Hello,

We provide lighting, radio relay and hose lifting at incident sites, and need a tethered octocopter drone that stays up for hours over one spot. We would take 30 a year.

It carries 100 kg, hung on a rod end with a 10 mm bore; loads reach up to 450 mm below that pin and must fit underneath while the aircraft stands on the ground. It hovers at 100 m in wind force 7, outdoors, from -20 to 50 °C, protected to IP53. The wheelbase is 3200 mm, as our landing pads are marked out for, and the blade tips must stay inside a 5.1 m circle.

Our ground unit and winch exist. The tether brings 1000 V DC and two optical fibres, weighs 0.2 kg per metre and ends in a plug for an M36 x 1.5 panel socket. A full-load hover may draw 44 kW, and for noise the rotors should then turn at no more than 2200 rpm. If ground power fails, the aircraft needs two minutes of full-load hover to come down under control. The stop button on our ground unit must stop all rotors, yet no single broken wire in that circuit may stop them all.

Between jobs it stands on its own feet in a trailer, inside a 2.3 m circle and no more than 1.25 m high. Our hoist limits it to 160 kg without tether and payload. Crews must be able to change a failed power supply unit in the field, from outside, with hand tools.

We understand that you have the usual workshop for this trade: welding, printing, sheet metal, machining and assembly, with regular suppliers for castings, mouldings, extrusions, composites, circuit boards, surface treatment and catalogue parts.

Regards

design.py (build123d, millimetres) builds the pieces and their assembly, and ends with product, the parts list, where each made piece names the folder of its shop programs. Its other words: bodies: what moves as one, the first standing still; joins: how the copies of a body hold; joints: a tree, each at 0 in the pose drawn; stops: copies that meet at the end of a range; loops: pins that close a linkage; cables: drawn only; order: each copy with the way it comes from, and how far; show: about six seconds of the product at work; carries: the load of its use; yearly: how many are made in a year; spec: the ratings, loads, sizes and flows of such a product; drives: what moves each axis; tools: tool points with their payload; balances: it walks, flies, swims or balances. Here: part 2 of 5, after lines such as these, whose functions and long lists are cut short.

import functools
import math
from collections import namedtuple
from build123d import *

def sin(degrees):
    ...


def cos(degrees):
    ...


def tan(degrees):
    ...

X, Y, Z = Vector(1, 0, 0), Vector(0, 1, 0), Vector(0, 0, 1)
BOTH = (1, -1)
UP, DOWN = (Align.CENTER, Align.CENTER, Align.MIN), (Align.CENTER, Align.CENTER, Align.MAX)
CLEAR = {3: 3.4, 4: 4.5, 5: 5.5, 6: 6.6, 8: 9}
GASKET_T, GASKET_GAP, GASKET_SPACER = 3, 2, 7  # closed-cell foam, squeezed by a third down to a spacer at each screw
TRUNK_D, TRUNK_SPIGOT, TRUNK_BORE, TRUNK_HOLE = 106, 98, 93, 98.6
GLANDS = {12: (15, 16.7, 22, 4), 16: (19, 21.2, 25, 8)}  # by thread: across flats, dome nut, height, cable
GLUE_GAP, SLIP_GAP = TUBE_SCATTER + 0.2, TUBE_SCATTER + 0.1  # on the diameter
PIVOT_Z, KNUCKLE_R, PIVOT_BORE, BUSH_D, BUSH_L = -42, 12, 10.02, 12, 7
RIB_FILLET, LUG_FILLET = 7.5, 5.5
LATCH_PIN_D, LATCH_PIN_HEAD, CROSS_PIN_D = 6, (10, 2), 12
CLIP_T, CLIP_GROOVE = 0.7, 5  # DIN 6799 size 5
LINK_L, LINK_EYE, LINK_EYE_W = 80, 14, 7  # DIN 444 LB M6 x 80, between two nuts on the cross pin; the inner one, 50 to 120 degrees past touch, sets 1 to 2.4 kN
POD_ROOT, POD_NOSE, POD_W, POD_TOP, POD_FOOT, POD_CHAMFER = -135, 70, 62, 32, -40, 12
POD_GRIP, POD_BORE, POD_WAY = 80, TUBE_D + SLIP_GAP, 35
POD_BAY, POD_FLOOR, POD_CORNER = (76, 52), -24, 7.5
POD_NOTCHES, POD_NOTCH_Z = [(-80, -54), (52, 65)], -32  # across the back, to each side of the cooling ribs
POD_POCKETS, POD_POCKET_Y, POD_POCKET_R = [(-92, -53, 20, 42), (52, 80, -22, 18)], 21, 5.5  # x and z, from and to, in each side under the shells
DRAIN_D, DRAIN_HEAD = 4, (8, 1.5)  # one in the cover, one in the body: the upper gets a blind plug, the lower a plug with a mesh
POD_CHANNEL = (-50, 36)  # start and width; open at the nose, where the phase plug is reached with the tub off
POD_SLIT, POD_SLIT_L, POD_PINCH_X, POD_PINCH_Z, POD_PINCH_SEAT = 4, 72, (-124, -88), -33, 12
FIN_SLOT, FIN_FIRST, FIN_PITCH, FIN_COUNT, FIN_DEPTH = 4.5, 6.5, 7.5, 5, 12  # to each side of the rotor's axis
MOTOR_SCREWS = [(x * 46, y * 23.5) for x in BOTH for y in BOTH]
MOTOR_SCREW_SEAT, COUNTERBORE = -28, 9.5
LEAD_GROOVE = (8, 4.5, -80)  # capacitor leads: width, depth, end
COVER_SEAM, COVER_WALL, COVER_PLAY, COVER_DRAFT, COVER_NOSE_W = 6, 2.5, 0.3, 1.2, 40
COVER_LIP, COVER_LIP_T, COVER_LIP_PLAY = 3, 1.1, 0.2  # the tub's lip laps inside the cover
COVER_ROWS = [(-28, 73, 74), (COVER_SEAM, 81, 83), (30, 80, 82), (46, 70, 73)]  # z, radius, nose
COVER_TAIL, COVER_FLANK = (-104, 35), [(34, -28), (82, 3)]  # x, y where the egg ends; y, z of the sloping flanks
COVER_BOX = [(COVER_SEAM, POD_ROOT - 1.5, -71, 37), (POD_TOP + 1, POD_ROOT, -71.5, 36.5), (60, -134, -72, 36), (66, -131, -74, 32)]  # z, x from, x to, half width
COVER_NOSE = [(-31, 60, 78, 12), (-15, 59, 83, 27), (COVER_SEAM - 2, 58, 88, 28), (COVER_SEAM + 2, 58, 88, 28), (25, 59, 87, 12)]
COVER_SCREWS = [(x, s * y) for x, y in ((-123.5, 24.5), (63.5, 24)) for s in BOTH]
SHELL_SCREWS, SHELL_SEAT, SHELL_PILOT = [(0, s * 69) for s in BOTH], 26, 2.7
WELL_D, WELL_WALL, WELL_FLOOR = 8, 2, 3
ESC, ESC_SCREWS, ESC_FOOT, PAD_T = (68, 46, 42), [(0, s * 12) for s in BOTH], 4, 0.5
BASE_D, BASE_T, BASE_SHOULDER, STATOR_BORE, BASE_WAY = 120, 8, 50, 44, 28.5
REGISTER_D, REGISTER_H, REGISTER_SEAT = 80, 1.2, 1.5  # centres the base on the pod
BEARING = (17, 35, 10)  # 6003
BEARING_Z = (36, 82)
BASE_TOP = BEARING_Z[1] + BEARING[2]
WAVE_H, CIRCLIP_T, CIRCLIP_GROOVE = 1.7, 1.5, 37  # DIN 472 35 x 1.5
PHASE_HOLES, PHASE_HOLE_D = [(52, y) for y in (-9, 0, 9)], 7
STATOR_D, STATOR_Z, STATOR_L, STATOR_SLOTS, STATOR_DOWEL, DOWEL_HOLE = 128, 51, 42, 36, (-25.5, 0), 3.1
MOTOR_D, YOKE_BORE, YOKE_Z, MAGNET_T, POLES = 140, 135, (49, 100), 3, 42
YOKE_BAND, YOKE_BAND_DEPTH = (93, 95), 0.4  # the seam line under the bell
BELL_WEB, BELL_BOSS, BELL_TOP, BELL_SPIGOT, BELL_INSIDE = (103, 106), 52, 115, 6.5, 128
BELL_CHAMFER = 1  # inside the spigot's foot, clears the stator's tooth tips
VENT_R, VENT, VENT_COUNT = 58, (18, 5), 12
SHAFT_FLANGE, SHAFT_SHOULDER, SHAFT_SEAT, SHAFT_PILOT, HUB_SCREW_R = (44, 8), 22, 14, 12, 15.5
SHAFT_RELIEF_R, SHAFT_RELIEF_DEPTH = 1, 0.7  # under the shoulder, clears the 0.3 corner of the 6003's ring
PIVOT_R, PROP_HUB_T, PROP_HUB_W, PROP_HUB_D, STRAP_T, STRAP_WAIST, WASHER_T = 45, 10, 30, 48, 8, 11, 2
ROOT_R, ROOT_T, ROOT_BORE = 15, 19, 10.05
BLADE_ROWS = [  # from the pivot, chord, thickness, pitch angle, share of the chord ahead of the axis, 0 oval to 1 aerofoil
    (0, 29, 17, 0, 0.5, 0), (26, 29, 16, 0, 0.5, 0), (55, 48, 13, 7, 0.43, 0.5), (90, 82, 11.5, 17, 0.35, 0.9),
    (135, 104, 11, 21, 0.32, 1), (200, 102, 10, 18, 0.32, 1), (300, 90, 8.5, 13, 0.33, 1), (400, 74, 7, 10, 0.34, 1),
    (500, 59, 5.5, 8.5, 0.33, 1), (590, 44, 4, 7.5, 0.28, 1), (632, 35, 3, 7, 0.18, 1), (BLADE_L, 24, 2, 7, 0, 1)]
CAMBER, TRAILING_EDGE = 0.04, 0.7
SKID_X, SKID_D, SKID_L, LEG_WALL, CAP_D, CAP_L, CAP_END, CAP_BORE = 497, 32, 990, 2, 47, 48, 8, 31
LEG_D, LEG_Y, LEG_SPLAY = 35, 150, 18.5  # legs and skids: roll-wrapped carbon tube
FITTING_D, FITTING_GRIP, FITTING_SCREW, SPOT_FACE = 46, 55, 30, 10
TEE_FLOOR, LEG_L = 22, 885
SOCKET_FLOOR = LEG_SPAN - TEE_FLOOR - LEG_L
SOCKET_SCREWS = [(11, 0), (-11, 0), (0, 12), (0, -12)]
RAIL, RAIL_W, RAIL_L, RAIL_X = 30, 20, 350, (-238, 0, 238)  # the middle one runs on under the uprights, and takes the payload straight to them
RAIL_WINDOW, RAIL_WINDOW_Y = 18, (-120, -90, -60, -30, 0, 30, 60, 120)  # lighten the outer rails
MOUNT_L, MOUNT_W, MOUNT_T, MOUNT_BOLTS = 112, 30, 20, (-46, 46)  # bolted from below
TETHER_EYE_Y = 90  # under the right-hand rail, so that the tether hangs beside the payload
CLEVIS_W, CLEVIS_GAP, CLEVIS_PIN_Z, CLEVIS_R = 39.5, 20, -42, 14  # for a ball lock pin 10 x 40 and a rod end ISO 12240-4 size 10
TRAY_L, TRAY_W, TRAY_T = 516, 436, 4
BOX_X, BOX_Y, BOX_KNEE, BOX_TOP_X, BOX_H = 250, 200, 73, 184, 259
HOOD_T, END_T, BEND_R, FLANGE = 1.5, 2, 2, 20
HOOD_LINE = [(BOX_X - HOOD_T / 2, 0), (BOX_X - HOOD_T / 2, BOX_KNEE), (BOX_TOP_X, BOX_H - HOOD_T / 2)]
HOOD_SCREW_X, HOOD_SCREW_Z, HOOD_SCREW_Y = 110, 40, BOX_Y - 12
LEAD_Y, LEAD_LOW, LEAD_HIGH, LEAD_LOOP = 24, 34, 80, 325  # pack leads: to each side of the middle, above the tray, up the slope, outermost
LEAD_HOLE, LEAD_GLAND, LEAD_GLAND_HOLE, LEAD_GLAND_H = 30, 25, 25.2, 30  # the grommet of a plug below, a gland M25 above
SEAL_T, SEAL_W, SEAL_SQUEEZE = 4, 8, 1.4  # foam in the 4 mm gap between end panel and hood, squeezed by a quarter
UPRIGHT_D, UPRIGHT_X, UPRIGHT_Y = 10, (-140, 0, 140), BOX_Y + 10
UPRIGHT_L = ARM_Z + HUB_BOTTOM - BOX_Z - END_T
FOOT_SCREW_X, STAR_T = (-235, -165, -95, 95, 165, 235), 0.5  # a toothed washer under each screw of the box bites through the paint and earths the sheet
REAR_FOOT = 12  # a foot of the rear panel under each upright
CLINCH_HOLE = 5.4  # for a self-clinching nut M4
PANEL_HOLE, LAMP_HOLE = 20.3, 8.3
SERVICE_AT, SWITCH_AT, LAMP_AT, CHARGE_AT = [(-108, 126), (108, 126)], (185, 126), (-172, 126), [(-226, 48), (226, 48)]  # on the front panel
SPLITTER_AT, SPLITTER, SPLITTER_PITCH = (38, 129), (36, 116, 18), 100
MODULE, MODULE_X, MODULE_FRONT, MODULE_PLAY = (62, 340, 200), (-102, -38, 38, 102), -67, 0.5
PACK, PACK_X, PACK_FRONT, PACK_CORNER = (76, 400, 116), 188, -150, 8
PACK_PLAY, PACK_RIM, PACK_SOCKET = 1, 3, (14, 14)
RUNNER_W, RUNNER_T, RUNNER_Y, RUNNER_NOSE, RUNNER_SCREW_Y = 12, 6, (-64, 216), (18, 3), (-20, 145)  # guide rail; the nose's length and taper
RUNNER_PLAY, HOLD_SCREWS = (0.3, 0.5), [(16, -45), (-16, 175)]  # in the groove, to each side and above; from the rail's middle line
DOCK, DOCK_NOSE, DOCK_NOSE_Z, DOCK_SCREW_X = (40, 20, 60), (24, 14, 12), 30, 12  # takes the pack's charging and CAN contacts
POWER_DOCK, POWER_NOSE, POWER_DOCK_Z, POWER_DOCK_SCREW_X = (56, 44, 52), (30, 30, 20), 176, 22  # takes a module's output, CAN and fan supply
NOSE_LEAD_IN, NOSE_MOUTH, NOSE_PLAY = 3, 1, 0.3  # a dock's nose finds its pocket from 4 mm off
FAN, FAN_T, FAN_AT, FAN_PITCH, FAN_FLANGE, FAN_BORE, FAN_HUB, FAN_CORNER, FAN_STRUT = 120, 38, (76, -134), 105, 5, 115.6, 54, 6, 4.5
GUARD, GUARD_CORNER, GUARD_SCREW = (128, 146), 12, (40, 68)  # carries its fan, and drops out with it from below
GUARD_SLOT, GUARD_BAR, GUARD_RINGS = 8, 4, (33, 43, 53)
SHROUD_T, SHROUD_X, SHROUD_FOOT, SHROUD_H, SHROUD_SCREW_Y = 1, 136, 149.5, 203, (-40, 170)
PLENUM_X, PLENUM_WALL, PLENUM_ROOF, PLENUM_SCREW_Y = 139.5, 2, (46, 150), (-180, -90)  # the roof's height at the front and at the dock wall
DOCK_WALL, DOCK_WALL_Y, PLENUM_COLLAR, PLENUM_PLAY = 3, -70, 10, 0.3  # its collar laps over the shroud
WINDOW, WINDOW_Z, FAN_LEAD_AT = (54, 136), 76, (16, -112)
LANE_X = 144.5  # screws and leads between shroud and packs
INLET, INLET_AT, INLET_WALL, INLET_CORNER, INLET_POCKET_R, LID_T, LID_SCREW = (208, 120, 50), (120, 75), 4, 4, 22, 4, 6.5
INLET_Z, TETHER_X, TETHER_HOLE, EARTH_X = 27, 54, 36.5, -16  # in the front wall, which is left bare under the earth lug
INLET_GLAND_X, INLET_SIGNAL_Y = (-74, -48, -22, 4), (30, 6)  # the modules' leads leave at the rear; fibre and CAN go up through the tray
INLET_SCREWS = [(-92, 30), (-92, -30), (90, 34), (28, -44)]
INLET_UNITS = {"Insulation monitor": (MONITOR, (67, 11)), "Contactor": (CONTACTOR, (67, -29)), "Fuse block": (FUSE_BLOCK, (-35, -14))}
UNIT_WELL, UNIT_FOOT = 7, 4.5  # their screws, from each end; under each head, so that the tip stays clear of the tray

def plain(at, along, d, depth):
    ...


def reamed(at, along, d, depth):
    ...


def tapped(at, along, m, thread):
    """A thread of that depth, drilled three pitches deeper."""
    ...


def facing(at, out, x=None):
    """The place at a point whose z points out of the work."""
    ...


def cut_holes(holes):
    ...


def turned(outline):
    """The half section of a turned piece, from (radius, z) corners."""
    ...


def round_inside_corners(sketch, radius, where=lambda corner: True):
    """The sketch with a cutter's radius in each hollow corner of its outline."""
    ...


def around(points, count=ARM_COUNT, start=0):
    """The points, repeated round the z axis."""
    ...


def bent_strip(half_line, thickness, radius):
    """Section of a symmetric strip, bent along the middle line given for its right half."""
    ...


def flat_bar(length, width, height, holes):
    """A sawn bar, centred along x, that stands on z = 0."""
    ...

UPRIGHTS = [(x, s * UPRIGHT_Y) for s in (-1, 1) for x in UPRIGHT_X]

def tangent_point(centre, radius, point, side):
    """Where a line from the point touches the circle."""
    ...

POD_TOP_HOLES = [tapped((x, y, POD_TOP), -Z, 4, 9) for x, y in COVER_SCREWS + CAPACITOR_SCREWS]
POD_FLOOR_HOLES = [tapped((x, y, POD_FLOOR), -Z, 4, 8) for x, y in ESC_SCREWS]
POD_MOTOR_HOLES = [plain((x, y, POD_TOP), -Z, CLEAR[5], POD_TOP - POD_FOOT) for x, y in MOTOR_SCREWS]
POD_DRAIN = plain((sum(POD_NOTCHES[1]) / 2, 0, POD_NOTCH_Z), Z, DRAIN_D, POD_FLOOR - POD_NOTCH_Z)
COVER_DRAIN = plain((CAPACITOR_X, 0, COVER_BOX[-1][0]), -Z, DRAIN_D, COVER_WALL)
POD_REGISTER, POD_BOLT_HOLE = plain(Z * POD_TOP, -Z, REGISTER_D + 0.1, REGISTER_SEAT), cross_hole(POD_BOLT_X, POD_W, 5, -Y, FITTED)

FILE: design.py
POD_WAY_END = POD_CHANNEL[0] + POD_CORNER + 1
POD_PINCH_HOLES = [hole for x in POD_PINCH_X for hole in (tapped((x, POD_PINCH_SEAT, POD_PINCH_Z), -Y, 5, 28),
                                                          plain((x, POD_PINCH_SEAT, POD_PINCH_Z), -Y, CLEAR[5], POD_PINCH_SEAT - 1))]
FIN_X = sorted(s * (FIN_FIRST + FIN_PITCH * k) for k in range(FIN_COUNT) for s in BOTH)


def pod_bay():
    with BuildSketch() as bay:
        RectangleRounded(*POD_BAY, POD_CORNER)
        with Locations((POD_CHANNEL[0], 0)):
            RectangleRounded(POD_NOSE - POD_CHANNEL[0] + 2 * POD_CORNER, POD_CHANNEL[1], POD_CORNER, align=(Align.MIN, Align.CENTER))
    return bay.sketch


def pod_pocket(x0, x1, z0, z1):
    with BuildSketch() as pocket, Locations((x0, z0)):
        RectangleRounded(x1 - x0, z1 - z0, POD_POCKET_R, align=Align.MIN)
    return pocket.sketch


def make_pod_body():
    with BuildPart() as body:
        with Locations((POD_ROOT, 0, POD_FOOT)):
            Box(POD_NOSE - POD_ROOT, POD_W, POD_TOP - POD_FOOT, align=(Align.MIN, Align.CENTER, Align.MIN))
        chamfer(body.edges().filter_by(Axis.X).group_by(Axis.Z)[0], POD_CHAMFER)
        with Locations(facing(X * POD_ROOT, -X)):
            CounterSinkHole(POD_BORE / 2, POD_BORE / 2 + 0.6, POD_GRIP, 90)
            Hole(POD_WAY / 2, POD_WAY_END - POD_ROOT)
        extrude(Plane.XY.offset(POD_FLOOR) * pod_bay(), amount=POD_TOP - POD_FLOOR, mode=Mode.SUBTRACT)
        with BuildSketch(Plane.XY.offset(POD_TOP)), Locations((LEAD_GROOVE[2], 0)):
            SlotOverall(-LEAD_GROOVE[2], LEAD_GROOVE[0], align=(Align.MIN, Align.CENTER))
        extrude(amount=-LEAD_GROOVE[1], mode=Mode.SUBTRACT)
        with BuildSketch(Plane.XY.offset(POD_FOOT)), Locations((POD_ROOT, 0)):  # the clamp's slit
            SlotOverall(2 * POD_SLIT_L, POD_SLIT)
        extrude(amount=-POD_FOOT / 2, mode=Mode.SUBTRACT)
        with Locations(*[(x, 0, POD_FOOT) for x in FIN_X]):  # cooling ribs under the speed controller
            Box(FIN_SLOT, POD_W, FIN_DEPTH, align=UP, mode=Mode.SUBTRACT)
        for x0, x1 in POD_NOTCHES:
            with Locations(((x0 + x1) / 2, 0, POD_FOOT)):
                Box(x1 - x0, POD_W, POD_NOTCH_Z - POD_FOOT, align=UP, mode=Mode.SUBTRACT)
        for extent in POD_POCKETS:
            for s in BOTH:
                extrude(Plane.XZ.offset(s * POD_POCKET_Y) * pod_pocket(*extent), amount=s * POD_W / 2, mode=Mode.SUBTRACT)
        cut_holes([plain((x, y, POD_FOOT), Z, COUNTERBORE, MOTOR_SCREW_SEAT - POD_FOOT) for x, y in MOTOR_SCREWS])
        cut_holes([plain((x, POD_PINCH_SEAT, POD_PINCH_Z), Y, COUNTERBORE, POD_W / 2) for x in POD_PINCH_X])
        cut_holes([*POD_TOP_HOLES, *POD_FLOOR_HOLES, *POD_MOTOR_HOLES, *POD_PINCH_HOLES, POD_DRAIN, POD_REGISTER, POD_BOLT_HOLE])
    return body.part


def tapering_box(rows):
    with BuildPart() as box:
        for z, x0, x1, half in rows:
            with BuildSketch(Plane.XY.offset(z)), Locations(((x0 + x1) / 2, 0)):
                Rectangle(x1 - x0, 2 * half)
        loft(ruled=True)
    return box.part


def egg(z, radius, nose, inset):
    """The drum's outline at one of its rows."""
    r, draft = radius - inset * (0.7 if z == COVER_ROWS[-1][0] else 1), abs(z - COVER_SEAM) * tan(COVER_DRAFT)
    front, back = Vector(nose - inset, COVER_NOSE_W / 2 - draft), Vector(COVER_TAIL[0] + inset + 3 * draft, COVER_TAIL[1] - inset - draft)
    a, b = tangent_point((0, 0), r, front, 1), tangent_point((0, 0), r, back, -1)
    with BuildSketch() as outline:
        with BuildLine():
            Polyline((front.X, 0), front, a)
            ThreePointArc(a, (0, r), b)
            Polyline(b, back, (back.X, 0))
            mirror(about=Plane.XZ)
        make_face()
    return outline.sketch


def seam_band(outer, inner):
    """The wall at the seam between two insets, from where it leaves the box at the root."""
    _, x0, x1, half = COVER_NOSE[2]
    with BuildSketch() as band:
        for inset, mode in ((outer, Mode.ADD), (inner, Mode.SUBTRACT)):
            add(egg(*COVER_ROWS[1], inset), mode=mode)
            with Locations(((x0 + x1) / 2, 0)):
                Rectangle(x1 - x0 - 2 * inset, 2 * (half - 1.1 * inset), mode=mode)
        with Locations((COVER_TAIL[0] + 8 + outer, 0)):
            Rectangle(POD_W, 2 * POD_W, align=(Align.MAX, Align.CENTER), mode=Mode.SUBTRACT)
    return band.sketch


@functools.cache
def cover_body(inset):
    """The egg-shaped drum with its shoulder and two sloping flanks, its nose, and the box at its root; inset: the room inside."""
    with BuildPart() as body:
        loft([Plane.XY.offset(min(row[0], COVER_ROWS[-1][0] - inset)) * egg(*row, inset) for row in COVER_ROWS], ruled=True)
        (y0, z0), (y1, z1) = COVER_FLANK
        for s in BOTH:
            with Locations(facing((0, s * y0, z0 + 1.2 * inset), (0, s * (z1 - z0), y0 - y1), X)):
                Box(300, 300, 60, align=UP, mode=Mode.SUBTRACT)
        for rows, ends in ((COVER_BOX, (0, 0, 0, -1)), (COVER_NOSE, (1, 0, 0, 0, -1))):  # the end rows move along z, and less sideways
            add(tapering_box([(z + end * inset, x0 + inset, x1 - inset, half - inset * (0.4 if end else 1.1)) for (z, x0, x1, half), end in zip(rows, ends)]))
    return body.part


def well(at, way, d, depth):
    """A drafted round that widens along way from its floor."""
    return Solid.make_cone(d / 2, d / 2 + depth * tan(1), depth, Plane(at, z_dir=way))


def well_bores(way):
    """The screw wells of the upper (1) or lower (-1) shell."""
    points, seat = (COVER_SCREWS, POD_TOP) if way > 0 else (SHELL_SCREWS, SHELL_SEAT)
    return [well((x, y, seat + way * WELL_FLOOR), Z * way, WELL_D, 40) for x, y in points]


def pod_shell(way):
    points, seat = (COVER_SCREWS, POD_TOP) if way > 0 else (SHELL_SCREWS, SHELL_SEAT)
    room = [(z, POD_ROOT - 5, POD_NOSE + play, POD_W / 2 + play) for z, play in ((POD_FOOT, COVER_PLAY), (COVER_SEAM, COVER_PLAY + 0.7), (POD_TOP + COVER_PLAY, COVER_PLAY))]
    with BuildPart() as shell:
        add(cover_body(0))
        add([cover_body(COVER_WALL), tapering_box(room)], mode=Mode.SUBTRACT)
        split(bisect_by=Plane.XY.offset(COVER_SEAM), keep=Keep.TOP if way > 0 else Keep.BOTTOM)
        seam, lip = Plane.XY.offset(COVER_SEAM), COVER_WALL - COVER_LIP_T
        if way > 0:
            extrude(seam * seam_band(lip - COVER_LIP_PLAY, COVER_WALL + 1), amount=COVER_LIP + COVER_LIP_PLAY, dir=Z, mode=Mode.SUBTRACT)
        else:
            extrude(seam * seam_band(lip, COVER_WALL), amount=COVER_LIP, dir=Z)
        add([well((x, y, seat), Z * way, WELL_D + 2 * WELL_WALL, 40) for x, y in points])
        if way > 0:
            add([well((x, y, SHELL_SEAT), Z, 7, 20) for x, y in SHELL_SCREWS])
        add(cover_body(0), mode=Mode.INTERSECT)
        add(well_bores(way), mode=Mode.SUBTRACT)
        cut_holes([plain((x, y, seat), Z * way, CLEAR[4], WELL_FLOOR) for x, y in points])
        if way > 0:
            cut_holes([plain((x, y, SHELL_SEAT), Z, SHELL_PILOT, 16) for x, y in SHELL_SCREWS])
            cut_holes([plain(Z * COVER_ROWS[-1][0], -Z, BASE_D + 2, COVER_WALL), COVER_DRAIN])  # the motor's opening
    return shell.part


def make_pod_cover():
    return pod_shell(1)


def make_pod_tub():
    return pod_shell(-1)


def make_thermal_pad():
    with BuildPart() as pad:
        with BuildSketch():
            RectangleRounded(*ESC[:2], 6)
            with Locations(*ESC_SCREWS):
                Circle(CLEAR[4] / 2, mode=Mode.SUBTRACT)
        extrude(amount=PAD_T)
    return pad.part


# ---- Motor and propeller; the base, shaft, bell and yoke in the pod's heights
SEAT_R = BEARING[1] / 2
BASE_FOOT = POD_TOP - REGISTER_H
BASE_REGISTER = [(REGISTER_D / 2 - 0.5, BASE_FOOT), (REGISTER_D / 2, BASE_FOOT + 0.5), (REGISTER_D / 2, POD_TOP)]
BASE_OUTSIDE = [(BASE_D / 2 - 0.5, POD_TOP), (BASE_D / 2, POD_TOP + 0.5), (BASE_D / 2, POD_TOP + BASE_T), (BASE_SHOULDER / 2 + 8, POD_TOP + BASE_T),
                (BASE_SHOULDER / 2 + 4, POD_TOP + BASE_T + 4), (BASE_SHOULDER / 2 + 4, STATOR_Z), (STATOR_BORE / 2 - 0.025, STATOR_Z),
                (STATOR_BORE / 2 - 0.025, BASE_TOP - 0.8), (STATOR_BORE / 2 - 0.825, BASE_TOP)]
BASE_UPPER_SEAT = [(SEAT_R + 0.5, BASE_TOP), (SEAT_R, BASE_TOP - 0.5), (SEAT_R, BEARING_Z[1] - WAVE_H), (BASE_WAY / 2, BEARING_Z[1] - WAVE_H)]
BASE_LOWER_SEAT = [(SEAT_R + 0.5, BASE_FOOT), (SEAT_R, BASE_FOOT + 0.5), (SEAT_R, BEARING_Z[0] + BEARING[2]), (BASE_WAY / 2, BEARING_Z[0] + BEARING[2])]
BASE_HOLES = [*[tapped((x, y, POD_TOP + BASE_T), -Z, 5, BASE_T) for x, y in MOTOR_SCREWS],
              *[plain((x, y, POD_TOP + BASE_T), -Z, PHASE_HOLE_D, BASE_T) for x, y in PHASE_HOLES], plain((*STATOR_DOWEL, STATOR_Z), -Z, DOWEL_HOLE, 5)]


def make_motor_base():
    with BuildPart() as base:
        revolve(turned([*BASE_REGISTER, *BASE_OUTSIDE, *BASE_UPPER_SEAT, *reversed(BASE_LOWER_SEAT)]))
        cut_holes([plain(Z * BEARING_Z[0], -Z, CIRCLIP_GROOVE, CIRCLIP_T + 0.1), *BASE_HOLES])
    return base.part


FLANGE_Z = BELL_WEB[0] - SHAFT_FLANGE[1]
SHAFT_FOOT, SHAFT_TOP, JOURNAL_R = BEARING_Z[0] + 0.5, BELL_TOP + 5, BEARING[0] / 2
RELIEF_X, RELIEF_Z = JOURNAL_R - SHAFT_RELIEF_DEPTH + SHAFT_RELIEF_R, BASE_TOP - SHAFT_RELIEF_R
SHAFT_LOWER = [(JOURNAL_R - 0.5, SHAFT_FOOT), (JOURNAL_R, SHAFT_FOOT + 0.5), (JOURNAL_R, RELIEF_Z), (RELIEF_X, BASE_TOP), (SHAFT_SHOULDER / 2, BASE_TOP),
               (SHAFT_SHOULDER / 2, FLANGE_Z), (SHAFT_FLANGE[0] / 2, FLANGE_Z), (SHAFT_FLANGE[0] / 2, BELL_WEB[0])]
SHAFT_UPPER = [(SHAFT_PILOT / 2 - 0.52, SHAFT_TOP), (SHAFT_PILOT / 2 - 0.02, SHAFT_TOP - 0.5), (SHAFT_PILOT / 2 - 0.02, BELL_TOP - 0.5),
               (SHAFT_SEAT / 2 - 0.4, BELL_TOP - 0.5), (SHAFT_SEAT / 2 + 0.02, BELL_TOP - 1.5), (SHAFT_SEAT / 2 + 0.02, BELL_WEB[0])]  # 0.04 tight in the bell
HUB_SCREWS = around([(HUB_SCREW_R, 0)], 4, 45)
SHAFT_END_HOLE = tapped(Z * SHAFT_FOOT, Z, 8, 15)
SHAFT_FLANGE_HOLES = [tapped(p + Z * BELL_WEB[0], -Z, 6, SHAFT_FLANGE[1])._replace(depth=SHAFT_FLANGE[1]) for p in HUB_SCREWS]


def make_motor_shaft():
    with BuildPart() as shaft:
        with BuildSketch(Plane.XZ):
            Polygon((0, SHAFT_FOOT), *SHAFT_LOWER, *reversed(SHAFT_UPPER), (0, SHAFT_TOP), align=None)
            with Locations((RELIEF_X, RELIEF_Z)):
                Circle(SHAFT_RELIEF_R, mode=Mode.SUBTRACT)
        revolve()
        cut_holes([SHAFT_END_HOLE, *SHAFT_FLANGE_HOLES])
    return shaft.part


SPACER_L, SPACER_BORE, SPACER_COLLAR = BEARING_Z[1] - BEARING_Z[0] - BEARING[2], BEARING[0] + 0.2, BASE_WAY - 1  # the collar centres it for the shaft


def spacer_end(way):
    """Outside and bore of one end, each from the end face inward."""
    outside = [(SHAFT_SHOULDER / 2, 0), (SHAFT_SHOULDER / 2, 8), (SPACER_COLLAR / 2, 11), (SPACER_COLLAR / 2, SPACER_L / 2)]
    bore = [(SPACER_BORE / 2 + 0.8, 0), (SPACER_BORE / 2, 0.8), (SPACER_BORE / 2, SPACER_L / 2)]
    return [[(r, SPACER_L - z if way > 0 else z) for r, z in line] for line in (outside, bore)]


def make_bearing_spacer():
    (low, low_bore), (high, high_bore) = spacer_end(-1), spacer_end(1)
    with BuildPart() as spacer:
        revolve(turned([*low[:-1], *high[-2::-1], *high_bore[:-1], *low_bore[-2::-1]]))
    return spacer.part


BELL_FOOT, BELL_SPIGOT_R = YOKE_Z[1] - BELL_SPIGOT, YOKE_BORE / 2 - 0.02  # bonded and pinned in the yoke: frost would loosen a press fit
YOKE_PIN_L = (MOTOR_D - BELL_INSIDE) // 2
YOKE_PIN_HOLES = [plain((s * MOTOR_D / 2, 0, YOKE_Z[1] - BELL_SPIGOT / 2), X * -s, DOWEL_HOLE, YOKE_PIN_L + 0.1) for s in BOTH]
BELL_SPIGOT_LINE = [(BELL_SPIGOT_R - 0.5, BELL_FOOT), (BELL_SPIGOT_R, BELL_FOOT + 0.8), (BELL_SPIGOT_R, YOKE_Z[1]), (MOTOR_D / 2, YOKE_Z[1]), (MOTOR_D / 2, BELL_WEB[0])]
BELL_CROWN = [(BELL_BOSS / 2, BELL_TOP), (BELL_BOSS / 2 + 6, BELL_WEB[1]), (MOTOR_D / 2 - 6, BELL_WEB[1]), (MOTOR_D / 2, BELL_WEB[0])]

BELL_HOLLOW = [(BELL_INSIDE / 2 + BELL_CHAMFER, BELL_FOOT), (BELL_INSIDE / 2, BELL_FOOT + BELL_CHAMFER), (BELL_INSIDE / 2, BELL_WEB[0] - 2), (BELL_INSIDE / 2 - 2, BELL_WEB[0]),
               (SHAFT_SEAT / 2 + 0.5, BELL_WEB[0]), (SHAFT_SEAT / 2, BELL_WEB[0] + 0.5), (SHAFT_SEAT / 2, BELL_TOP)]
BELL_HOLES = [plain(p + Z * BELL_TOP, -Z, CLEAR[6], BELL_TOP - BELL_WEB[0]) for p in HUB_SCREWS]


def bell_vent():
    with BuildSketch() as vent, Locations((VENT_R, 0)):
        SlotOverall(*VENT, rotation=90)
    return vent.sketch


def make_motor_bell():
    with BuildPart() as bell:
        revolve(turned([*BELL_SPIGOT_LINE[:-1], *reversed(BELL_CROWN), *reversed(BELL_HOLLOW)]))
        with BuildSketch(Plane.XY.offset(BELL_WEB[0])), PolarLocations(0, VENT_COUNT):
            add(bell_vent())
        extrude(amount=BELL_WEB[1] - BELL_WEB[0], mode=Mode.SUBTRACT)
        cut_holes([*BELL_HOLES, *YOKE_PIN_HOLES])
    return bell.part


YOKE_OUTSIDE = [(MOTOR_D / 2 - 0.8, YOKE_Z[0]), (MOTOR_D / 2, YOKE_Z[0] + 0.8), (MOTOR_D / 2, YOKE_Z[1] - 0.5), (MOTOR_D / 2 - 0.5, YOKE_Z[1])]


def make_rotor_yoke():
    with BuildPart() as yoke:
        revolve(turned([*YOKE_OUTSIDE, (YOKE_BORE / 2, YOKE_Z[1]), (YOKE_BORE / 2, YOKE_Z[0])]))
        with BuildSketch(Plane.XZ), Locations((MOTOR_D / 2, sum(YOKE_BAND) / 2)):
            Rectangle(2 * YOKE_BAND_DEPTH, YOKE_BAND[1] - YOKE_BAND[0])
        revolve(mode=Mode.SUBTRACT)
        cut_holes(YOKE_PIN_HOLES)
    return yoke.part


PROP_HUB_HOLES = [reamed(Z * PROP_HUB_T, -Z, SHAFT_PILOT, PROP_HUB_T), *[plain(p + Z * PROP_HUB_T, -Z, CLEAR[6], PROP_HUB_T) for p in HUB_SCREWS],
                  *[reamed((s * PIVOT_R, 0, PROP_HUB_T), -Z, PIVOT_BORE, PROP_HUB_T) for s in BOTH]]
STRAP_HOLES = [reamed((s * PIVOT_R, 0, STRAP_T), -Z, PIVOT_BORE, STRAP_T) for s in BOTH]


def prop_hub_outline():
    with BuildSketch() as outline:
        SlotCenterToCenter(2 * PIVOT_R, PROP_HUB_W)
        Circle(PROP_HUB_D / 2)
    return round_inside_corners(outline.sketch, 12)


def make_propeller_hub():
    with BuildPart() as hub:
        extrude(prop_hub_outline(), amount=PROP_HUB_T)
        cut_holes(PROP_HUB_HOLES)
    return hub.part


def strap_blank():
    """Waisted, so that the hub screws come out past it."""
    with BuildSketch() as strap:
        Rectangle(2 * PIVOT_R, STRAP_WAIST)
        with Locations(*around([(PIVOT_R, 0)], 2)):
            Circle(PROP_HUB_W / 2)
    return round_inside_corners(strap.sketch, 12)


def make_propeller_strap():
    with BuildPart() as strap:
        extrude(strap_blank(), amount=STRAP_T)
        cut_holes(STRAP_HOLES)
    return strap.part


def blade_section(row, hand):
    """An aerofoil across the blade, with a blunt, upright trailing edge; hand 1 turns anticlockwise, seen from above."""
    x, chord, thick, angle, ahead, foil = row
    points, last = [], 150
    for w in range(-last, last + 1, 30):
        u = (1 - cos(w)) / (1 - cos(last))
        tapering = TRAILING_EDGE + (thick / 2 - TRAILING_EDGE) * 1.4 * math.sqrt(1 - u)
        z = sin(w) * ((1 - foil) * thick / 2 + foil * tapering) + foil * 4 * CAMBER * chord * u * (1 - u)
        p = Vector(0, (ahead - u) * chord, z).rotate(Axis.X, angle)
        points.append(Vector(x, hand * (p.Y if u < 1 else (ahead - 1) * chord * cos(angle)), p.Z))
    return Face(Wire([Edge.make_spline(points, parameters=list(range(len(points)))), Edge.make_line(points[-1], points[0])]))


@functools.cache
def blade(hand):
    """Sold in balanced pairs: carbon skins on a foam core, with a solid root round a steel eye."""
    with BuildPart() as part:
        loft([blade_section(row, hand) for row in BLADE_ROWS])
        Cylinder(ROOT_R, ROOT_T)
        Hole(ROOT_BORE / 2)
    return part.part


def make_upper_blade():
    return blade(1)


def make_lower_blade():
    return blade(-1)


# ---- Landing frame and cradle
FITTING_BORE = LEG_D + SLIP_GAP
SPOT_DEPTH = 1


def fitting_screw(at, along):
    """Spot face, clearance in the near wall and thread in the far one."""
    face = Vector(at) - along * FITTING_D / 2
    return [plain(face, along, SPOT_FACE, SPOT_DEPTH), plain(face, along, CLEAR[5], FITTING_D / 2), tapped(face, along, 5, FITTING_D)]


TEE_TOP = TEE_FLOOR + FITTING_GRIP
TEE_SCREWS = [(0, 0, 0), (0, 0, TEE_FLOOR + FITTING_SCREW)]
SOCKET_FOOT = -SOCKET_FLOOR - FITTING_GRIP
SOCKET_SCREW = (0, 0, -SOCKET_FLOOR - FITTING_SCREW)
SOCKET_FACE = Rot(0, LEG_SPLAY, 0)
SOCKET_HOLES = [tapped((SOCKET_FACE * Pos(x, y)).position, -Plane(SOCKET_FACE).z_dir, 6, 14) for x, y in SOCKET_SCREWS]


def make_skid_tee():
    """The leg lies along z, the skid along y."""
    with BuildPart() as tee:
        with BuildSketch(Plane.XZ):
            with BuildLine():
                RadiusArc((0, -FITTING_D / 2), (FITTING_D / 2, 0), -FITTING_D / 2)
                Polyline((FITTING_D / 2, 0), (FITTING_D / 2, TEE_TOP - 2), (FITTING_D / 2 - 2, TEE_TOP), (0, TEE_TOP), (0, -FITTING_D / 2))
            make_face()
        revolve()
        with Locations(Z * TEE_TOP):
            CounterSinkHole(FITTING_BORE / 2, FITTING_BORE / 2 + 0.6, FITTING_GRIP, 90)
        cut_holes([plain(Y * FITTING_D / 2, -Y, SKID_D + SLIP_GAP, FITTING_D), *[h for at in TEE_SCREWS for h in fitting_screw(at, -X)]])
    return tee.part


def make_leg_socket():
    """The leg lies along -z from the middle of the slanted face."""
    with BuildPart() as socket:
        revolve(turned([(0, SOCKET_FOOT), (FITTING_D / 2 - 2, SOCKET_FOOT), (FITTING_D / 2, SOCKET_FOOT + 2), (FITTING_D / 2, 10), (0, 10)]))
        split(bisect_by=Plane(SOCKET_FACE), keep=Keep.BOTTOM)
        with Locations(facing(Z * SOCKET_FOOT, -Z)):
            CounterSinkHole(FITTING_BORE / 2, FITTING_BORE / 2 + 0.6, FITTING_GRIP, 90)
        cut_holes([*SOCKET_HOLES, *fitting_screw(SOCKET_SCREW, -Y)])
    return socket.part


SADDLE_HOLES = [plain((s * LEG_Y, 0, RAIL), -Z, CLEAR[6], RAIL) for s in BOTH]
RAIL_HOLES = [*SADDLE_HOLES, *[plain((y, RAIL_W / 2, RAIL / 2), -Y, RAIL_WINDOW, RAIL_W) for y in RAIL_WINDOW_Y], tapped(X * TETHER_EYE_Y, Z, 10, 20)]
PAYLOAD_RAIL_HOLES = [*SADDLE_HOLES, *[plain((s * UPRIGHT_Y, 0, RAIL), -Z, CLEAR[5], RAIL) for s in BOTH], *[tapped(X * y, Z, 8, RAIL) for y in MOUNT_BOLTS]]
UPRIGHT_HOLES = [tapped((0, 0, 0), Z, 5, 11), tapped(Z * UPRIGHT_L, -Z, 5, 11)]


def make_cradle_rail():
    return flat_bar(RAIL_L, RAIL_W, RAIL, RAIL_HOLES)


def make_payload_rail():
    return flat_bar(TRAY_W, RAIL_W, RAIL, PAYLOAD_RAIL_HOLES)


def make_upright():
    with BuildPart() as rod:
        Cylinder(UPRIGHT_D / 2, UPRIGHT_L, align=UP)
        cut_holes(UPRIGHT_HOLES)
    return rod.part


MOUNT_HOLES = [*[plain(Y * y, -Z, CLEAR[8], MOUNT_T) for y in MOUNT_BOLTS], plain((0, -CLEVIS_W / 2, CLEVIS_PIN_Z), Y, 10.1, CLEVIS_W)]


def payload_mount_side():
    with BuildSketch() as side:
        RectangleRounded(MOUNT_L, MOUNT_T, 2, align=(Align.CENTER, Align.MAX))
        with Locations(*[(s * (CLEVIS_W + CLEVIS_GAP) / 4, -4) for s in BOTH]):
            RectangleRounded((CLEVIS_W - CLEVIS_GAP) / 2, CLEVIS_R - CLEVIS_PIN_Z - 4, 2, align=(Align.CENTER, Align.MAX))
    return round_inside_corners(side.sketch, LUG_FILLET)


def make_payload_mount():
    with BuildPart() as mount:
        extrude(Plane.YZ * payload_mount_side(), amount=MOUNT_W / 2, both=True)
        cut_holes(MOUNT_HOLES)
    return mount.part


# ---- Converter box
RAIL_SCREWS = [(x, s * LEG_Y) for x in RAIL_X for s in BOTH]
PACK_XS = [s * PACK_X for s in BOTH]
MODULE_SCREWS, PACK_SCREWS = ([(x + dx, y) for x in row for dx, y in HOLD_SCREWS] for row in (MODULE_X, PACK_XS))
RUNNER_X = [*MODULE_X, *PACK_XS]
RUNNER_SCREWS = [(x, y) for x in RUNNER_X for y in RUNNER_SCREW_Y]
DOCKS = [(x, PACK_FRONT - DOCK[1] / 2) for x in PACK_XS]
DOCK_SCREWS = [(x + s * DOCK_SCREW_X, y) for x, y in DOCKS for s in BOTH]
BAY_X = [PACK_X + s * (PACK[0] / 2 + PACK_PLAY) for s in (-1, 1)]  # the packs' notches in the rear panel
FOOT_SCREWS = [(x, -UPRIGHT_Y) for x in FOOT_SCREW_X]
FANS = [(s * FAN_AT[0], FAN_AT[1]) for s in BOTH]
FAN_CORNERS, GUARD_HOLES = ([(sx * x, sy * y) for sx in BOTH for sy in BOTH] for x, y in ((FAN_PITCH / 2, FAN_PITCH / 2), GUARD_SCREW))
GUARD_SCREWS = [(x + dx, y + dy) for x, y in FANS for dx, dy in GUARD_HOLES]
SHROUD_SCREWS, PLENUM_SCREWS = ([(s * LANE_X, y) for s in BOTH for y in row] for row in (SHROUD_SCREW_Y, PLENUM_SCREW_Y))
LANE_HOLES = [(LANE_X, INLET_AT[1] - y) for y in INLET_SIGNAL_Y]
TRAY_HOLES = [tapped((x, y, TRAY_T), -Z, 4, TRAY_T)
              for x, y in FOOT_SCREWS + GUARD_SCREWS + SHROUD_SCREWS + PLENUM_SCREWS + [(INLET_AT[0] + x, INLET_AT[1] - y) for x, y in INLET_SCREWS]]


def tray_blank():
    with BuildSketch() as tray:
        RectangleRounded(TRAY_L, TRAY_W, 6)
        for points, d in ((RAIL_SCREWS + MODULE_SCREWS + PACK_SCREWS, CLEAR[6]), (UPRIGHTS, CLEAR[5]), (RUNNER_SCREWS + DOCK_SCREWS, CLEAR[4]), (LANE_HOLES, 13)):
            with Locations(*points):
                Circle(d / 2, mode=Mode.SUBTRACT)
        with Locations(*FANS):
            RectangleRounded(FAN + 1, FAN + 1, FAN_CORNER, mode=Mode.SUBTRACT)
    return tray.sketch


def make_tray():
    with BuildPart() as tray:
        extrude(tray_blank(), amount=TRAY_T)
        cut_holes(TRAY_HOLES)
    return tray.part


SLOPE = (Vector(HOOD_LINE[2]) - Vector(HOOD_LINE[1])).normalized()
LEAD_PORT = Vector(HOOD_LINE[1]) + SLOPE * LEAD_HIGH + Vector(SLOPE.Y, -SLOPE.X) * HOOD_T / 2
PACK_LEADS = [(side, pole) for side in BOTH for pole in BOTH]
LOW_PORTS = [facing((side * BOX_X, pole * LEAD_Y, LEAD_LOW), X * side) for side, pole in PACK_LEADS]
HIGH_PORTS = [facing((side * LEAD_PORT.X, pole * LEAD_Y, LEAD_PORT.Y), (side * SLOPE.Y, 0, -SLOPE.X), Y) for side, pole in PACK_LEADS]
HOOD_SCREWS = [seat for sy in BOTH for sx in BOTH for seat in (facing((sx * HOOD_SCREW_X, sy * HOOD_SCREW_Y, BOX_H), Z), facing((sx * BOX_X, sy * HOOD_SCREW_Y, HOOD_SCREW_Z), X * sx))]


def make_hood():
    with BuildPart() as hood:
        extrude(Plane.XZ * bent_strip(HOOD_LINE, HOOD_T, BEND_R), amount=BOX_Y, both=True)
        for seats, d in ((HOOD_SCREWS, CLEAR[4]), (LOW_PORTS, LEAD_HOLE), (HIGH_PORTS, LEAD_GLAND_HOLE), ([Pos(0, 0, BOX_H)], TRUNK_HOLE)):
            with Locations(*seats):
                Hole(d / 2, HOOD_T + 0.1)
    return hood.part


RUNNER_HOLES = [tapped((0, y, RUNNER_T), -Z, 4, RUNNER_T) for y in RUNNER_SCREW_Y]


def guide_rail_blank():
    (front, back), (length, taper) = RUNNER_Y, RUNNER_NOSE
    half = [(RUNNER_W / 2, front), (RUNNER_W / 2, back - length), (RUNNER_W / 2 - taper, back)]
    with BuildSketch() as blank:
        Polygon(*half, *[(-x, y) for x, y in reversed(half)], align=None)
        fillet(blank.vertices().group_by(Axis.Y)[-1], 2)
    return blank.sketch


def make_guide_rail():
    with BuildPart() as rail:
        extrude(guide_rail_blank(), amount=RUNNER_T)
        cut_holes(RUNNER_HOLES)
    return rail.part


def make_fan_guard():
    with BuildPart() as guard:
        with BuildSketch():
            RectangleRounded(*GUARD, GUARD_CORNER)
            for r in GUARD_RINGS:
                end = math.degrees(math.asin((GUARD_SLOT + GUARD_BAR) / 2 / r))
                with PolarLocations(0, 4):
                    SlotArc(Edge.make_circle(r, start_angle=end, end_angle=90 - end), GUARD_SLOT, mode=Mode.SUBTRACT)
            with Locations(*FAN_CORNERS, *GUARD_HOLES):
                Circle(CLEAR[4] / 2, mode=Mode.SUBTRACT)
        extrude(amount=END_T)
    return guard.part


SHROUD_Y = (DOCK_WALL_Y + PLENUM_PLAY, BOX_Y - END_T - PLENUM_PLAY)
SHROUD_LINE = [(SHROUD_FOOT, SHROUD_T / 2), (SHROUD_X - SHROUD_T / 2, SHROUD_T / 2), (SHROUD_X - SHROUD_T / 2, SHROUD_H - SHROUD_T / 2)]
SHROUD_HOLES = [plain((x, y, SHROUD_T), -Z, CLEAR[m], SHROUD_T) for points, m in ((SHROUD_SCREWS, 4), (LANE_HOLES, 5)) for x, y in points]


def make_air_shroud():
    """A tunnel over the four modules."""
    with BuildPart() as shroud:
        extrude(Plane.XZ.offset(-SHROUD_Y[0]) * bent_strip(SHROUD_LINE, SHROUD_T, BEND_R), amount=SHROUD_Y[1] - SHROUD_Y[0], dir=Y)
        cut_holes(SHROUD_HOLES)
    return shroud.part


POWER_DOCK_Y, PLENUM_TOP, PLENUM_EAR = DOCK_WALL_Y - DOCK_WALL, SHROUD_H + PLENUM_PLAY + PLENUM_WALL, 4
POWER_DOCK_SCREWS = [(x + s * POWER_DOCK_SCREW_X, POWER_DOCK_Z) for x in MODULE_X for s in BOTH]


def plenum_side(inset):
    front, (low, high) = END_T - BOX_Y + 0.5, PLENUM_ROOF
    with BuildSketch() as side:
        Polygon((front, -PLENUM_WALL), (POWER_DOCK_Y + PLENUM_WALL, -PLENUM_WALL), (POWER_DOCK_Y + PLENUM_WALL, high), (front, low), align=None)
        if inset:
            offset(amount=-inset, kind=Kind.INTERSECTION)
        Rectangle(2 * BOX_Y, BOX_H, align=(Align.CENTER, Align.MIN), mode=Mode.INTERSECT)
    return side.sketch


def make_air_plenum():
    """A room over each fan, and the wall that carries the modules' docks."""
    with BuildPart() as plenum:
        extrude(Plane.YZ * plenum_side(0), amount=PLENUM_X, both=True)
        with Locations(Y * POWER_DOCK_Y):
            Box(2 * PLENUM_X, DOCK_WALL + PLENUM_COLLAR, PLENUM_TOP, align=(Align.CENTER, Align.MIN, Align.MIN))
        with Locations(Y * DOCK_WALL_Y):
            for half, high in ((SHROUD_X + PLENUM_PLAY, SHROUD_H + PLENUM_PLAY), (PLENUM_X, SHROUD_T + BEND_R + 1)):
                Box(2 * half, PLENUM_COLLAR, high, align=(Align.CENTER, Align.MIN, Align.MIN), mode=Mode.SUBTRACT)
        for s in BOTH:
            extrude(Plane.YZ.offset(s * PLENUM_WALL / 2) * plenum_side(PLENUM_WALL), amount=PLENUM_X - 1.5 * PLENUM_WALL, dir=X * s, mode=Mode.SUBTRACT)
        with BuildSketch(Plane.XZ.offset(-DOCK_WALL_Y)):
            with Locations(*[(x, WINDOW_Z) for x in MODULE_X]):
                RectangleRounded(*WINDOW, 6)
            with Locations(*[(x, POWER_DOCK_Z) for x in MODULE_X]):
                Rectangle(POWER_NOSE[0] + 2 * NOSE_PLAY, POWER_NOSE[1] + 2 * NOSE_PLAY)
            with Locations(*POWER_DOCK_SCREWS):
                Circle(CLEAR[4] / 2)
        extrude(amount=DOCK_WALL, mode=Mode.SUBTRACT)
        with Locations(*PLENUM_SCREWS):
            Box(2 * (LANE_X - PLENUM_X), 16, PLENUM_EAR, align=UP)
        cut_holes([*[plain((x, y, 0), Z, CLEAR[4], PLENUM_EAR) for x, y in PLENUM_SCREWS], plain((0, -LEG_Y, 0), Z, 11, 6.5),  # over the rail's screw
                   *[plain((s * FAN_LEAD_AT[0], FAN_LEAD_AT[1], PLENUM_ROOF[0]), Z, 4, PLENUM_ROOF[1]) for s in BOTH]])
    return plenum.part


def unit_screws(size):
    return [(s * (size[0] / 2 - UNIT_WELL), 0) for s in BOTH]


LID_SCREWS = [(sx * (INLET[0] / 2 - LID_SCREW), sy * (INLET[1] / 2 - LID_SCREW)) for sx in BOTH for sy in BOTH]
INLET_UNIT_SCREWS = [(x + dx, y + dy) for size, (x, y) in INLET_UNITS.values() for dx, dy in unit_screws(size)]
INLET_SIGNALS = [(LANE_X - INLET_AT[0], y) for y in INLET_SIGNAL_Y]
INLET_RIM_HOLES = [tapped((x, y, INLET[2]), -Z, 4, 10) for x, y in LID_SCREWS]
INLET_FLOOR_HOLES = [*[tapped((x, y, 0), Z, m, INLET_WALL) for points, m in ((INLET_UNIT_SCREWS, 4), (INLET_SIGNALS, 12)) for x, y in points],
                     *[plain((x, y, 0), Z, CLEAR[4], INLET_WALL) for x, y in INLET_SCREWS]]
INLET_FRONT_HOLES = [plain((x, INLET[1] / 2, INLET_Z), -Y, d, INLET_WALL) for x, d in ((TETHER_X, TETHER_HOLE), (EARTH_X, CLEAR[5]))]
INLET_REAR_HOLES = [tapped((x, -INLET[1] / 2, INLET_Z), Y, 16, INLET_WALL + 1) for x in INLET_GLAND_X]


def inlet_outline():
    with BuildSketch() as outline:
        RectangleRounded(*INLET[:2], INLET_CORNER)
    return outline.sketch


def inlet_pocket(inset=0):
    with BuildSketch() as pocket:
        RectangleRounded(*[size - 2 * (INLET_WALL + inset) for size in INLET[:2]], INLET_POCKET_R - inset)
    return pocket.sketch


def make_inlet_box():
    with BuildPart() as box:
        extrude(inlet_outline(), amount=INLET[2])
        extrude(Plane.XY.offset(INLET_WALL) * inlet_pocket(), amount=INLET[2], mode=Mode.SUBTRACT)
        cut_holes(INLET_RIM_HOLES + INLET_FLOOR_HOLES + INLET_FRONT_HOLES + INLET_REAR_HOLES)
    return box.part


def make_inlet_lid():
    with BuildPart() as lid:
        extrude(inlet_outline(), amount=LID_T)
        cut_holes([plain((x, y, 0), Z, CLEAR[4], LID_T) for x, y in LID_SCREWS])
    return lid.part


def make_inlet_gasket():
    with BuildPart() as gasket:
        with BuildSketch():
            add(inlet_outline())
            add(inlet_pocket(2), mode=Mode.SUBTRACT)
            with Locations(*LID_SCREWS):
                Circle(GASKET_SPACER / 2 + 0.1, mode=Mode.SUBTRACT)
        extrude(amount=GASKET_T)
    return gasket.part


# End panels: x across, y up from the tray, z out of the box. A flange: the middle of its root, the way out of the web, its width, the side it folds to
Flange = namedtuple("Flange", "root out width side")
END_X, END_LOW, END_HIGH = BOX_X - HOOD_T - BEND_R - END_T, BEND_R + END_T, BOX_H - HOOD_T - BEND_R - END_T
TOP_FLANGE_W, SIDE_FLANGE_W = 2 * BOX_TOP_X - 12, 62
END_HOLES = [hole for s in BOTH for hole in (plain((s * HOOD_SCREW_X, BOX_H - HOOD_T, HOOD_SCREW_Y - BOX_Y + END_T), -Y, CLINCH_HOLE, END_T),
                                             plain((s * (BOX_X - HOOD_T), HOOD_SCREW_Z, HOOD_SCREW_Y - BOX_Y + END_T), X * -s, CLINCH_HOLE, END_T))]
SPLITTER_SCREWS = [(SPLITTER_AT[0], SPLITTER_AT[1] + s * SPLITTER_PITCH / 2) for s in BOTH]


def end_flanges(front):
    feet = [(0, 2 * (END_X - 2))] if front else [(x, REAR_FOOT) for x in UPRIGHT_X]
    return [*[Flange(Vector(x, END_LOW), -Y, width, 1) for x, width in feet], Flange(Y * END_HIGH, Y, TOP_FLANGE_W, -1),
            *[Flange(Vector(s * END_X, HOOD_SCREW_Z), X * s, SIDE_FLANGE_W, -1) for s in BOTH]]


def end_foot_holes(front):
    return [plain((x, 0, UPRIGHT_Y - BOX_Y + END_T), Y, CLEAR[m], END_T) for row, m in ((UPRIGHT_X, 5), (FOOT_SCREW_X * front, 4)) for x in row]


def end_web(front):
    half = [(END_X, END_LOW), (END_X, BOX_KNEE + 9), (BOX_TOP_X, END_HIGH)]
    with BuildSketch() as web:
        Polygon(*half, *[(-x, y) for x, y in reversed(half)], align=None)
        if front:
            for points, d in (([*SERVICE_AT, SWITCH_AT, *CHARGE_AT], PANEL_HOLE), ([LAMP_AT], LAMP_HOLE), (SPLITTER_SCREWS, CLEAR[4])):
                with Locations(*points):
                    Circle(d / 2, mode=Mode.SUBTRACT)
        else:
            with Locations(*[(s * (BAY_X[1] + END_X) / 2, 0.5) for s in BOTH]):  # beside the packs it reaches down to the tray
                Rectangle(END_X - BAY_X[1], END_LOW, align=(Align.CENTER, Align.MIN))
            with Locations(*[(s * PACK_X, 0) for s in BOTH]):
                RectangleRounded(BAY_X[1] - BAY_X[0], 2 * (PACK[2] + PACK_PLAY), PACK_CORNER + PACK_PLAY, mode=Mode.SUBTRACT)
            with Locations(*[(s * sum(MODULE_X[2:]) / 2, 0) for s in BOTH]):  # an opening for each pair of modules
                RectangleRounded(MODULE_X[3] - MODULE_X[2] + MODULE[0] + 2 * MODULE_PLAY, 2 * (MODULE[2] + 2 * MODULE_PLAY), 3, mode=Mode.SUBTRACT)
    return web.sketch


def end_panel(front):
    with BuildPart() as panel:
        extrude(end_web(front), amount=END_T)
        for root, out, width, side in end_flanges(front):
            with BuildSketch(Plane(root + Z * END_T / 2, x_dir=out, z_dir=out.cross(Z * side))):
                with BuildLine():
                    bend = JernArc((0, 0), (1, 0), BEND_R + END_T / 2, 90)
                    Line(bend @ 1, ((bend @ 1).X, FLANGE - END_T / 2))
                trace(line_width=END_T)
            extrude(amount=width / 2, both=True)
        cut_holes(END_HOLES + end_foot_holes(front))
    return panel.part


def make_front_panel():
    return end_panel(True)


def make_rear_panel():
    return end_panel(False)


def make_end_seal():
    """Stuck inside an end panel, it closes the gap to the hood from the tray to the top flange."""
    half, inner_face = [(HOOD_LINE[0][0], -FLANGE), *HOOD_LINE[1:]], HOOD_T + END_T
    with BuildSketch() as hood:
        Polygon(*half, *[(-x, y) for x, y in reversed(half)], align=None)
    outer, inner = (offset(hood.sketch, amount - HOOD_T / 2, kind=Kind.INTERSECTION) for amount in (SEAL_SQUEEZE, -SEAL_W))
    with BuildPart() as seal:
        with BuildSketch() as band:
            add(outer)
            fillet(band.vertices(), BEND_R + SEAL_SQUEEZE)
            add(inner, mode=Mode.SUBTRACT)
            with Locations((TOP_FLANGE_W / 2 - SEAL_W, 0)):
                Rectangle(BOX_X, 2 * BOX_H, align=Align.MIN, mode=Mode.INTERSECT)
            with Locations((BOX_X, HOOD_SCREW_Z)):
                Rectangle(2 * inner_face, SIDE_FLANGE_W, mode=Mode.SUBTRACT)
            with Locations((0, BOX_H)):
                Rectangle(TOP_FLANGE_W, 2 * inner_face, mode=Mode.SUBTRACT)
        extrude(amount=SEAL_T)
    return seal.part


# ---- Standard parts, to their standards' sizes
CAP_HEADS = {3: (5.5, 2.5), 4: (7, 3), 5: (8.5, 4), 6: (10, 5), 8: (13, 6)}  # ISO 4762: diameter, key
BUTTON_HEADS = {3: (5.7, 1.65, 2), 4: (7.6, 2.2, 2.5), 5: (9.5, 2.75, 3), 6: (10.5, 3.3, 4), 8: (14, 4.4, 5)}  # ISO 7380: diameter, height, key
LOCK_NUTS = {3: (5.5, 2.4, 4), 4: (7, 3.2, 5), 5: (8, 4.7, 6.2), 6: (10, 5.2, 7), 8: (13, 6.8, 9.2)}  # ISO 10511: across flats, hexagon, height


def socket_head(outline, key, depth):
    """A screw turned from its outline, with a hexagon socket in its top."""
    with BuildPart() as screw:
        revolve(turned(outline))
        with BuildSketch(Plane.XY.offset(outline[-1][1])):
            RegularPolygon(key / 2, 6, major_radius=False)
        extrude(amount=-depth, mode=Mode.SUBTRACT)
    return screw.part


def shank(m, length):
    return [(0, -length), (0.38 * m, -length), (m / 2, 0.12 * m - length), (m / 2, 0)]


@functools.cache
def cap_screw(m, length):
    d, key = CAP_HEADS[m]
    return socket_head([*shank(m, length), (d / 2, 0), (d / 2, 0.9 * m), (0.45 * d, m), (0, m)], key, 0.55 * m)


@functools.cache
def button_screw(m, length):
    d, high, key = BUTTON_HEADS[m]
    return socket_head([*shank(m, length), (d / 2, 0), (d / 2, 0.15 * high), (0.42 * d, 0.6 * high), (0.28 * d, high), (0, high)], key, 0.6 * high)


def shoulder_screw(length):
    """ISO 7379, 10 mm shoulder on M8; the shoulder's end lies on z = 0."""
    return socket_head([(0, -13), (3.25, -13), (4, -12.25), (4, -2.8), (3.12, -2.8), (3.12, 0), (4.99, 0), (4.99, length), (8, length),
                        (8, length + 6.4), (7.4, length + 7), (0, length + 7)], 5, 4.2)


def make_shell_screw():
    return revolved([(0, -16), (0.35, -16), (1.75, -13.2), (1.75, 0), (3.3, 0), (3.3, 1.7), (2.25, 2.9), (0, 2.9)])


def hex_nut(m, flats, high, collar=0):
    with BuildPart() as nut:
        with BuildSketch():
            RegularPolygon(flats / 2, 6, major_radius=False)
        extrude(amount=high)
        if collar:
            Cylinder(0.46 * flats, collar, align=UP)
        Hole(m / 2)
    return nut.part


def lock_nut(m):
    return hex_nut(m, *LOCK_NUTS[m])


def ring(bore, d, high):
    with BuildPart() as part:
        Cylinder(d / 2, high, align=UP)
        Hole(bore / 2)
    return part.part


def revolved(outline):
    with BuildPart() as part:
        revolve(turned(outline))
    return part.part


def dowel(d, length):
    return revolved([(0, 0), (0.4 * d, 0), (d / 2, 0.1 * d), (d / 2, length - 0.1 * d), (0.4 * d, length), (0, length)])


def make_toothed_washer():
    with BuildPart() as washer:
        with BuildSketch():
            Circle(4)
            Circle(2.15, mode=Mode.SUBTRACT)
            with PolarLocations(4, 8):
                Rectangle(2, 1.2, mode=Mode.SUBTRACT)
        extrude(amount=STAR_T)
    return washer.part


def make_clinch_nut():
    return revolved([(2, -0.9), (CLINCH_HOLE / 2, -0.9), (CLINCH_HOLE / 2, 0), (3.95, 0), (3.95, 2), (2, 2)])


def make_e_clip():
    with BuildPart() as clip:
        with BuildSketch():
            Circle(5.5)
            Circle(CLIP_GROOVE / 2, mode=Mode.SUBTRACT)
            Polygon((0, 2.1), (2, 2.1), (6, 3), (6, -3), (2, -2.1), (0, -2.1), align=None, mode=Mode.SUBTRACT)
        extrude(amount=CLIP_T)
    return clip.part


def make_circlip():
    with BuildPart() as clip:
        with BuildSketch():
            Circle(CIRCLIP_GROOVE / 2)
            with Locations((0.7, 0)):
                Circle(15.6, mode=Mode.SUBTRACT)
            with Locations((14.2, 5), (14.2, -5)):
                Circle(2.6)
                Circle(1, mode=Mode.SUBTRACT)
            Rectangle(40, 5.5, align=(Align.MIN, Align.CENTER), mode=Mode.SUBTRACT)
        extrude(amount=CIRCLIP_T)
    return clip.part


def make_wave_washer():
    wave = (WAVE_H - 0.4) / 2
    rims = [Edge.make_spline([(r * cos(a), r * sin(a), wave + wave * cos(3 * a)) for a in range(0, 360, 10)], periodic=True) for r in (14.5, 17.3)]
    with BuildPart() as washer:
        extrude(Face.make_surface_from_curves(*rims), amount=0.4, dir=Z)
    return washer.part


def bearing_ring(edge, play):
    gap, row, width = 11.5 + play / 2, 10.3 + play / 2, BEARING[2]
    low, high = 3 + play / 4, width - 3 - play / 4
    return revolved([(edge / 2, 0), (gap, 0), (gap, low), (row, low), (row, high), (gap, high), (gap, width), (edge / 2, width)])


def make_pivot_bush():
    return revolved([(5.01, 1), (9, 1), (9, 0), (BUSH_D / 2, 0), (BUSH_D / 2, 1.6 - BUSH_L), (BUSH_D / 2 - 0.2, 1 - BUSH_L), (5.01, 1 - BUSH_L)])


def make_latch_link():
    """The eye's axis is y, the shank lies along x."""
    with BuildPart() as link:
        Cylinder(LINK_EYE / 2, LINK_EYE_W, rotation=(90, 0, 0))
        Cylinder(3, LINK_L, rotation=(0, 90, 0), align=UP)
        Cylinder(LATCH_PIN_D / 2 + 0.02, LINK_EYE_W, rotation=(90, 0, 0), mode=Mode.SUBTRACT)
    return link.part


def make_tether_eye():
    with BuildPart() as bolt:
        revolve(turned([*shank(10, 17), (12.5, 0), (12.5, 3.6), (2.8, 8), (0, 8)]))
        with Locations((0, 0, 22.5)):
            Torus(17.5, 5, rotation=(90, 0, 0))
    return bolt.part

LOCK_PIN_GRIP, LOCK_PIN_BALL, LOCK_PIN_HANDLE, LOCK_PIN_TRAVEL = 40, 3.8, (2.5, 17.5), 3


def make_load_pin():
    """A ball lock pin, locked: its shoulder lies on z = 0."""
    low, high = LOCK_PIN_HANDLE
    with BuildPart() as pin:
        revolve(turned([(0, -LOCK_PIN_GRIP - 9.6), (3.5, -LOCK_PIN_GRIP - 9.6), (5, -LOCK_PIN_GRIP - 8.1), (5, 0), (7, 0), (7, low), (5, low), (5, (low + high) / 2), (0, (low + high) / 2)]))
        with Locations(*[(s * (6 - LOCK_PIN_BALL / 2), 0, -LOCK_PIN_GRIP - LOCK_PIN_BALL / 2) for s in BOTH]):
            Sphere(LOCK_PIN_BALL / 2)
    return pin.part


def make_load_pin_handle():
    low, high = LOCK_PIN_HANDLE
    with BuildPart() as handle:
        with BuildSketch(Plane.XY.offset(low)):
            SlotOverall(40, 15)
        extrude(amount=high - low)
        fillet(handle.edges().group_by(Axis.Z)[0] + handle.edges().group_by(Axis.Z)[-1], 1.5)
        cut_holes([plain(Z * low, Z, 10, (high - low) / 2), plain(Z * high, -Z, 8.3, LOCK_PIN_TRAVEL + 2.2)])
    return handle.part


def make_load_pin_button():
    low, high = LOCK_PIN_HANDLE[1] - 2, LOCK_PIN_HANDLE[1] + LOCK_PIN_TRAVEL + 1
    return revolved([(0, low), (4, low), (4, high - 0.6), (3.4, high), (0, high)])


def make_lead_grommet():
    with BuildPart() as grommet:
        with Locations(Z * 1.1, Z * (-HOOD_T - 1.1)):
            Cylinder(LEAD_HOLE / 2 + 2, 2.2)
        fillet(grommet.edges(), 0.9)
        Cylinder(LEAD_HOLE / 2, HOOD_T, align=DOWN)
        Hole(LEAD_HOLE / 2 - 4)
    return grommet.part


def cable_gland(m):
    flats, dome, high, lead = GLANDS[m]
    with BuildPart() as gland:
        revolve(turned([(lead / 2, -8), (m / 2, -8), (m / 2, 5.5), (dome / 2, 5.5), (dome / 2, high - 6), (0.36 * dome, high), (lead / 2, high)]))
        add(hex_nut(m, flats, 3.5))
    return gland.part


def drain_plug(bore):
    (head, high), shank = DRAIN_HEAD, DRAIN_D / 2 + 0.15
    return revolved([(bore / 2, -COVER_WALL), (shank - 0.4, -COVER_WALL), (shank, 0.5 - COVER_WALL), (shank, 0), (head / 2, 0), (head / 2, high / 2), (head / 2 - 1, high), (bore / 2, high)])


def make_lead_gland():
    """Body, sealing ring and dome nut, drawn shut on the lead."""
    with BuildPart() as gland:
        revolve(turned([(6.6, -9), (LEAD_GLAND / 2 - 0.7, -9), (LEAD_GLAND / 2, -8.3), (LEAD_GLAND / 2, 0), (15, 0), (15, 1), (13, 1), (13, 10), (14.5, 10), (14.5, 23),
                        (10, LEAD_GLAND_H), (6.6, LEAD_GLAND_H)]))
        with Locations(Z * 1, Z * 11):
            add(hex_nut(LEAD_GLAND, 30, 6))
    return gland.part
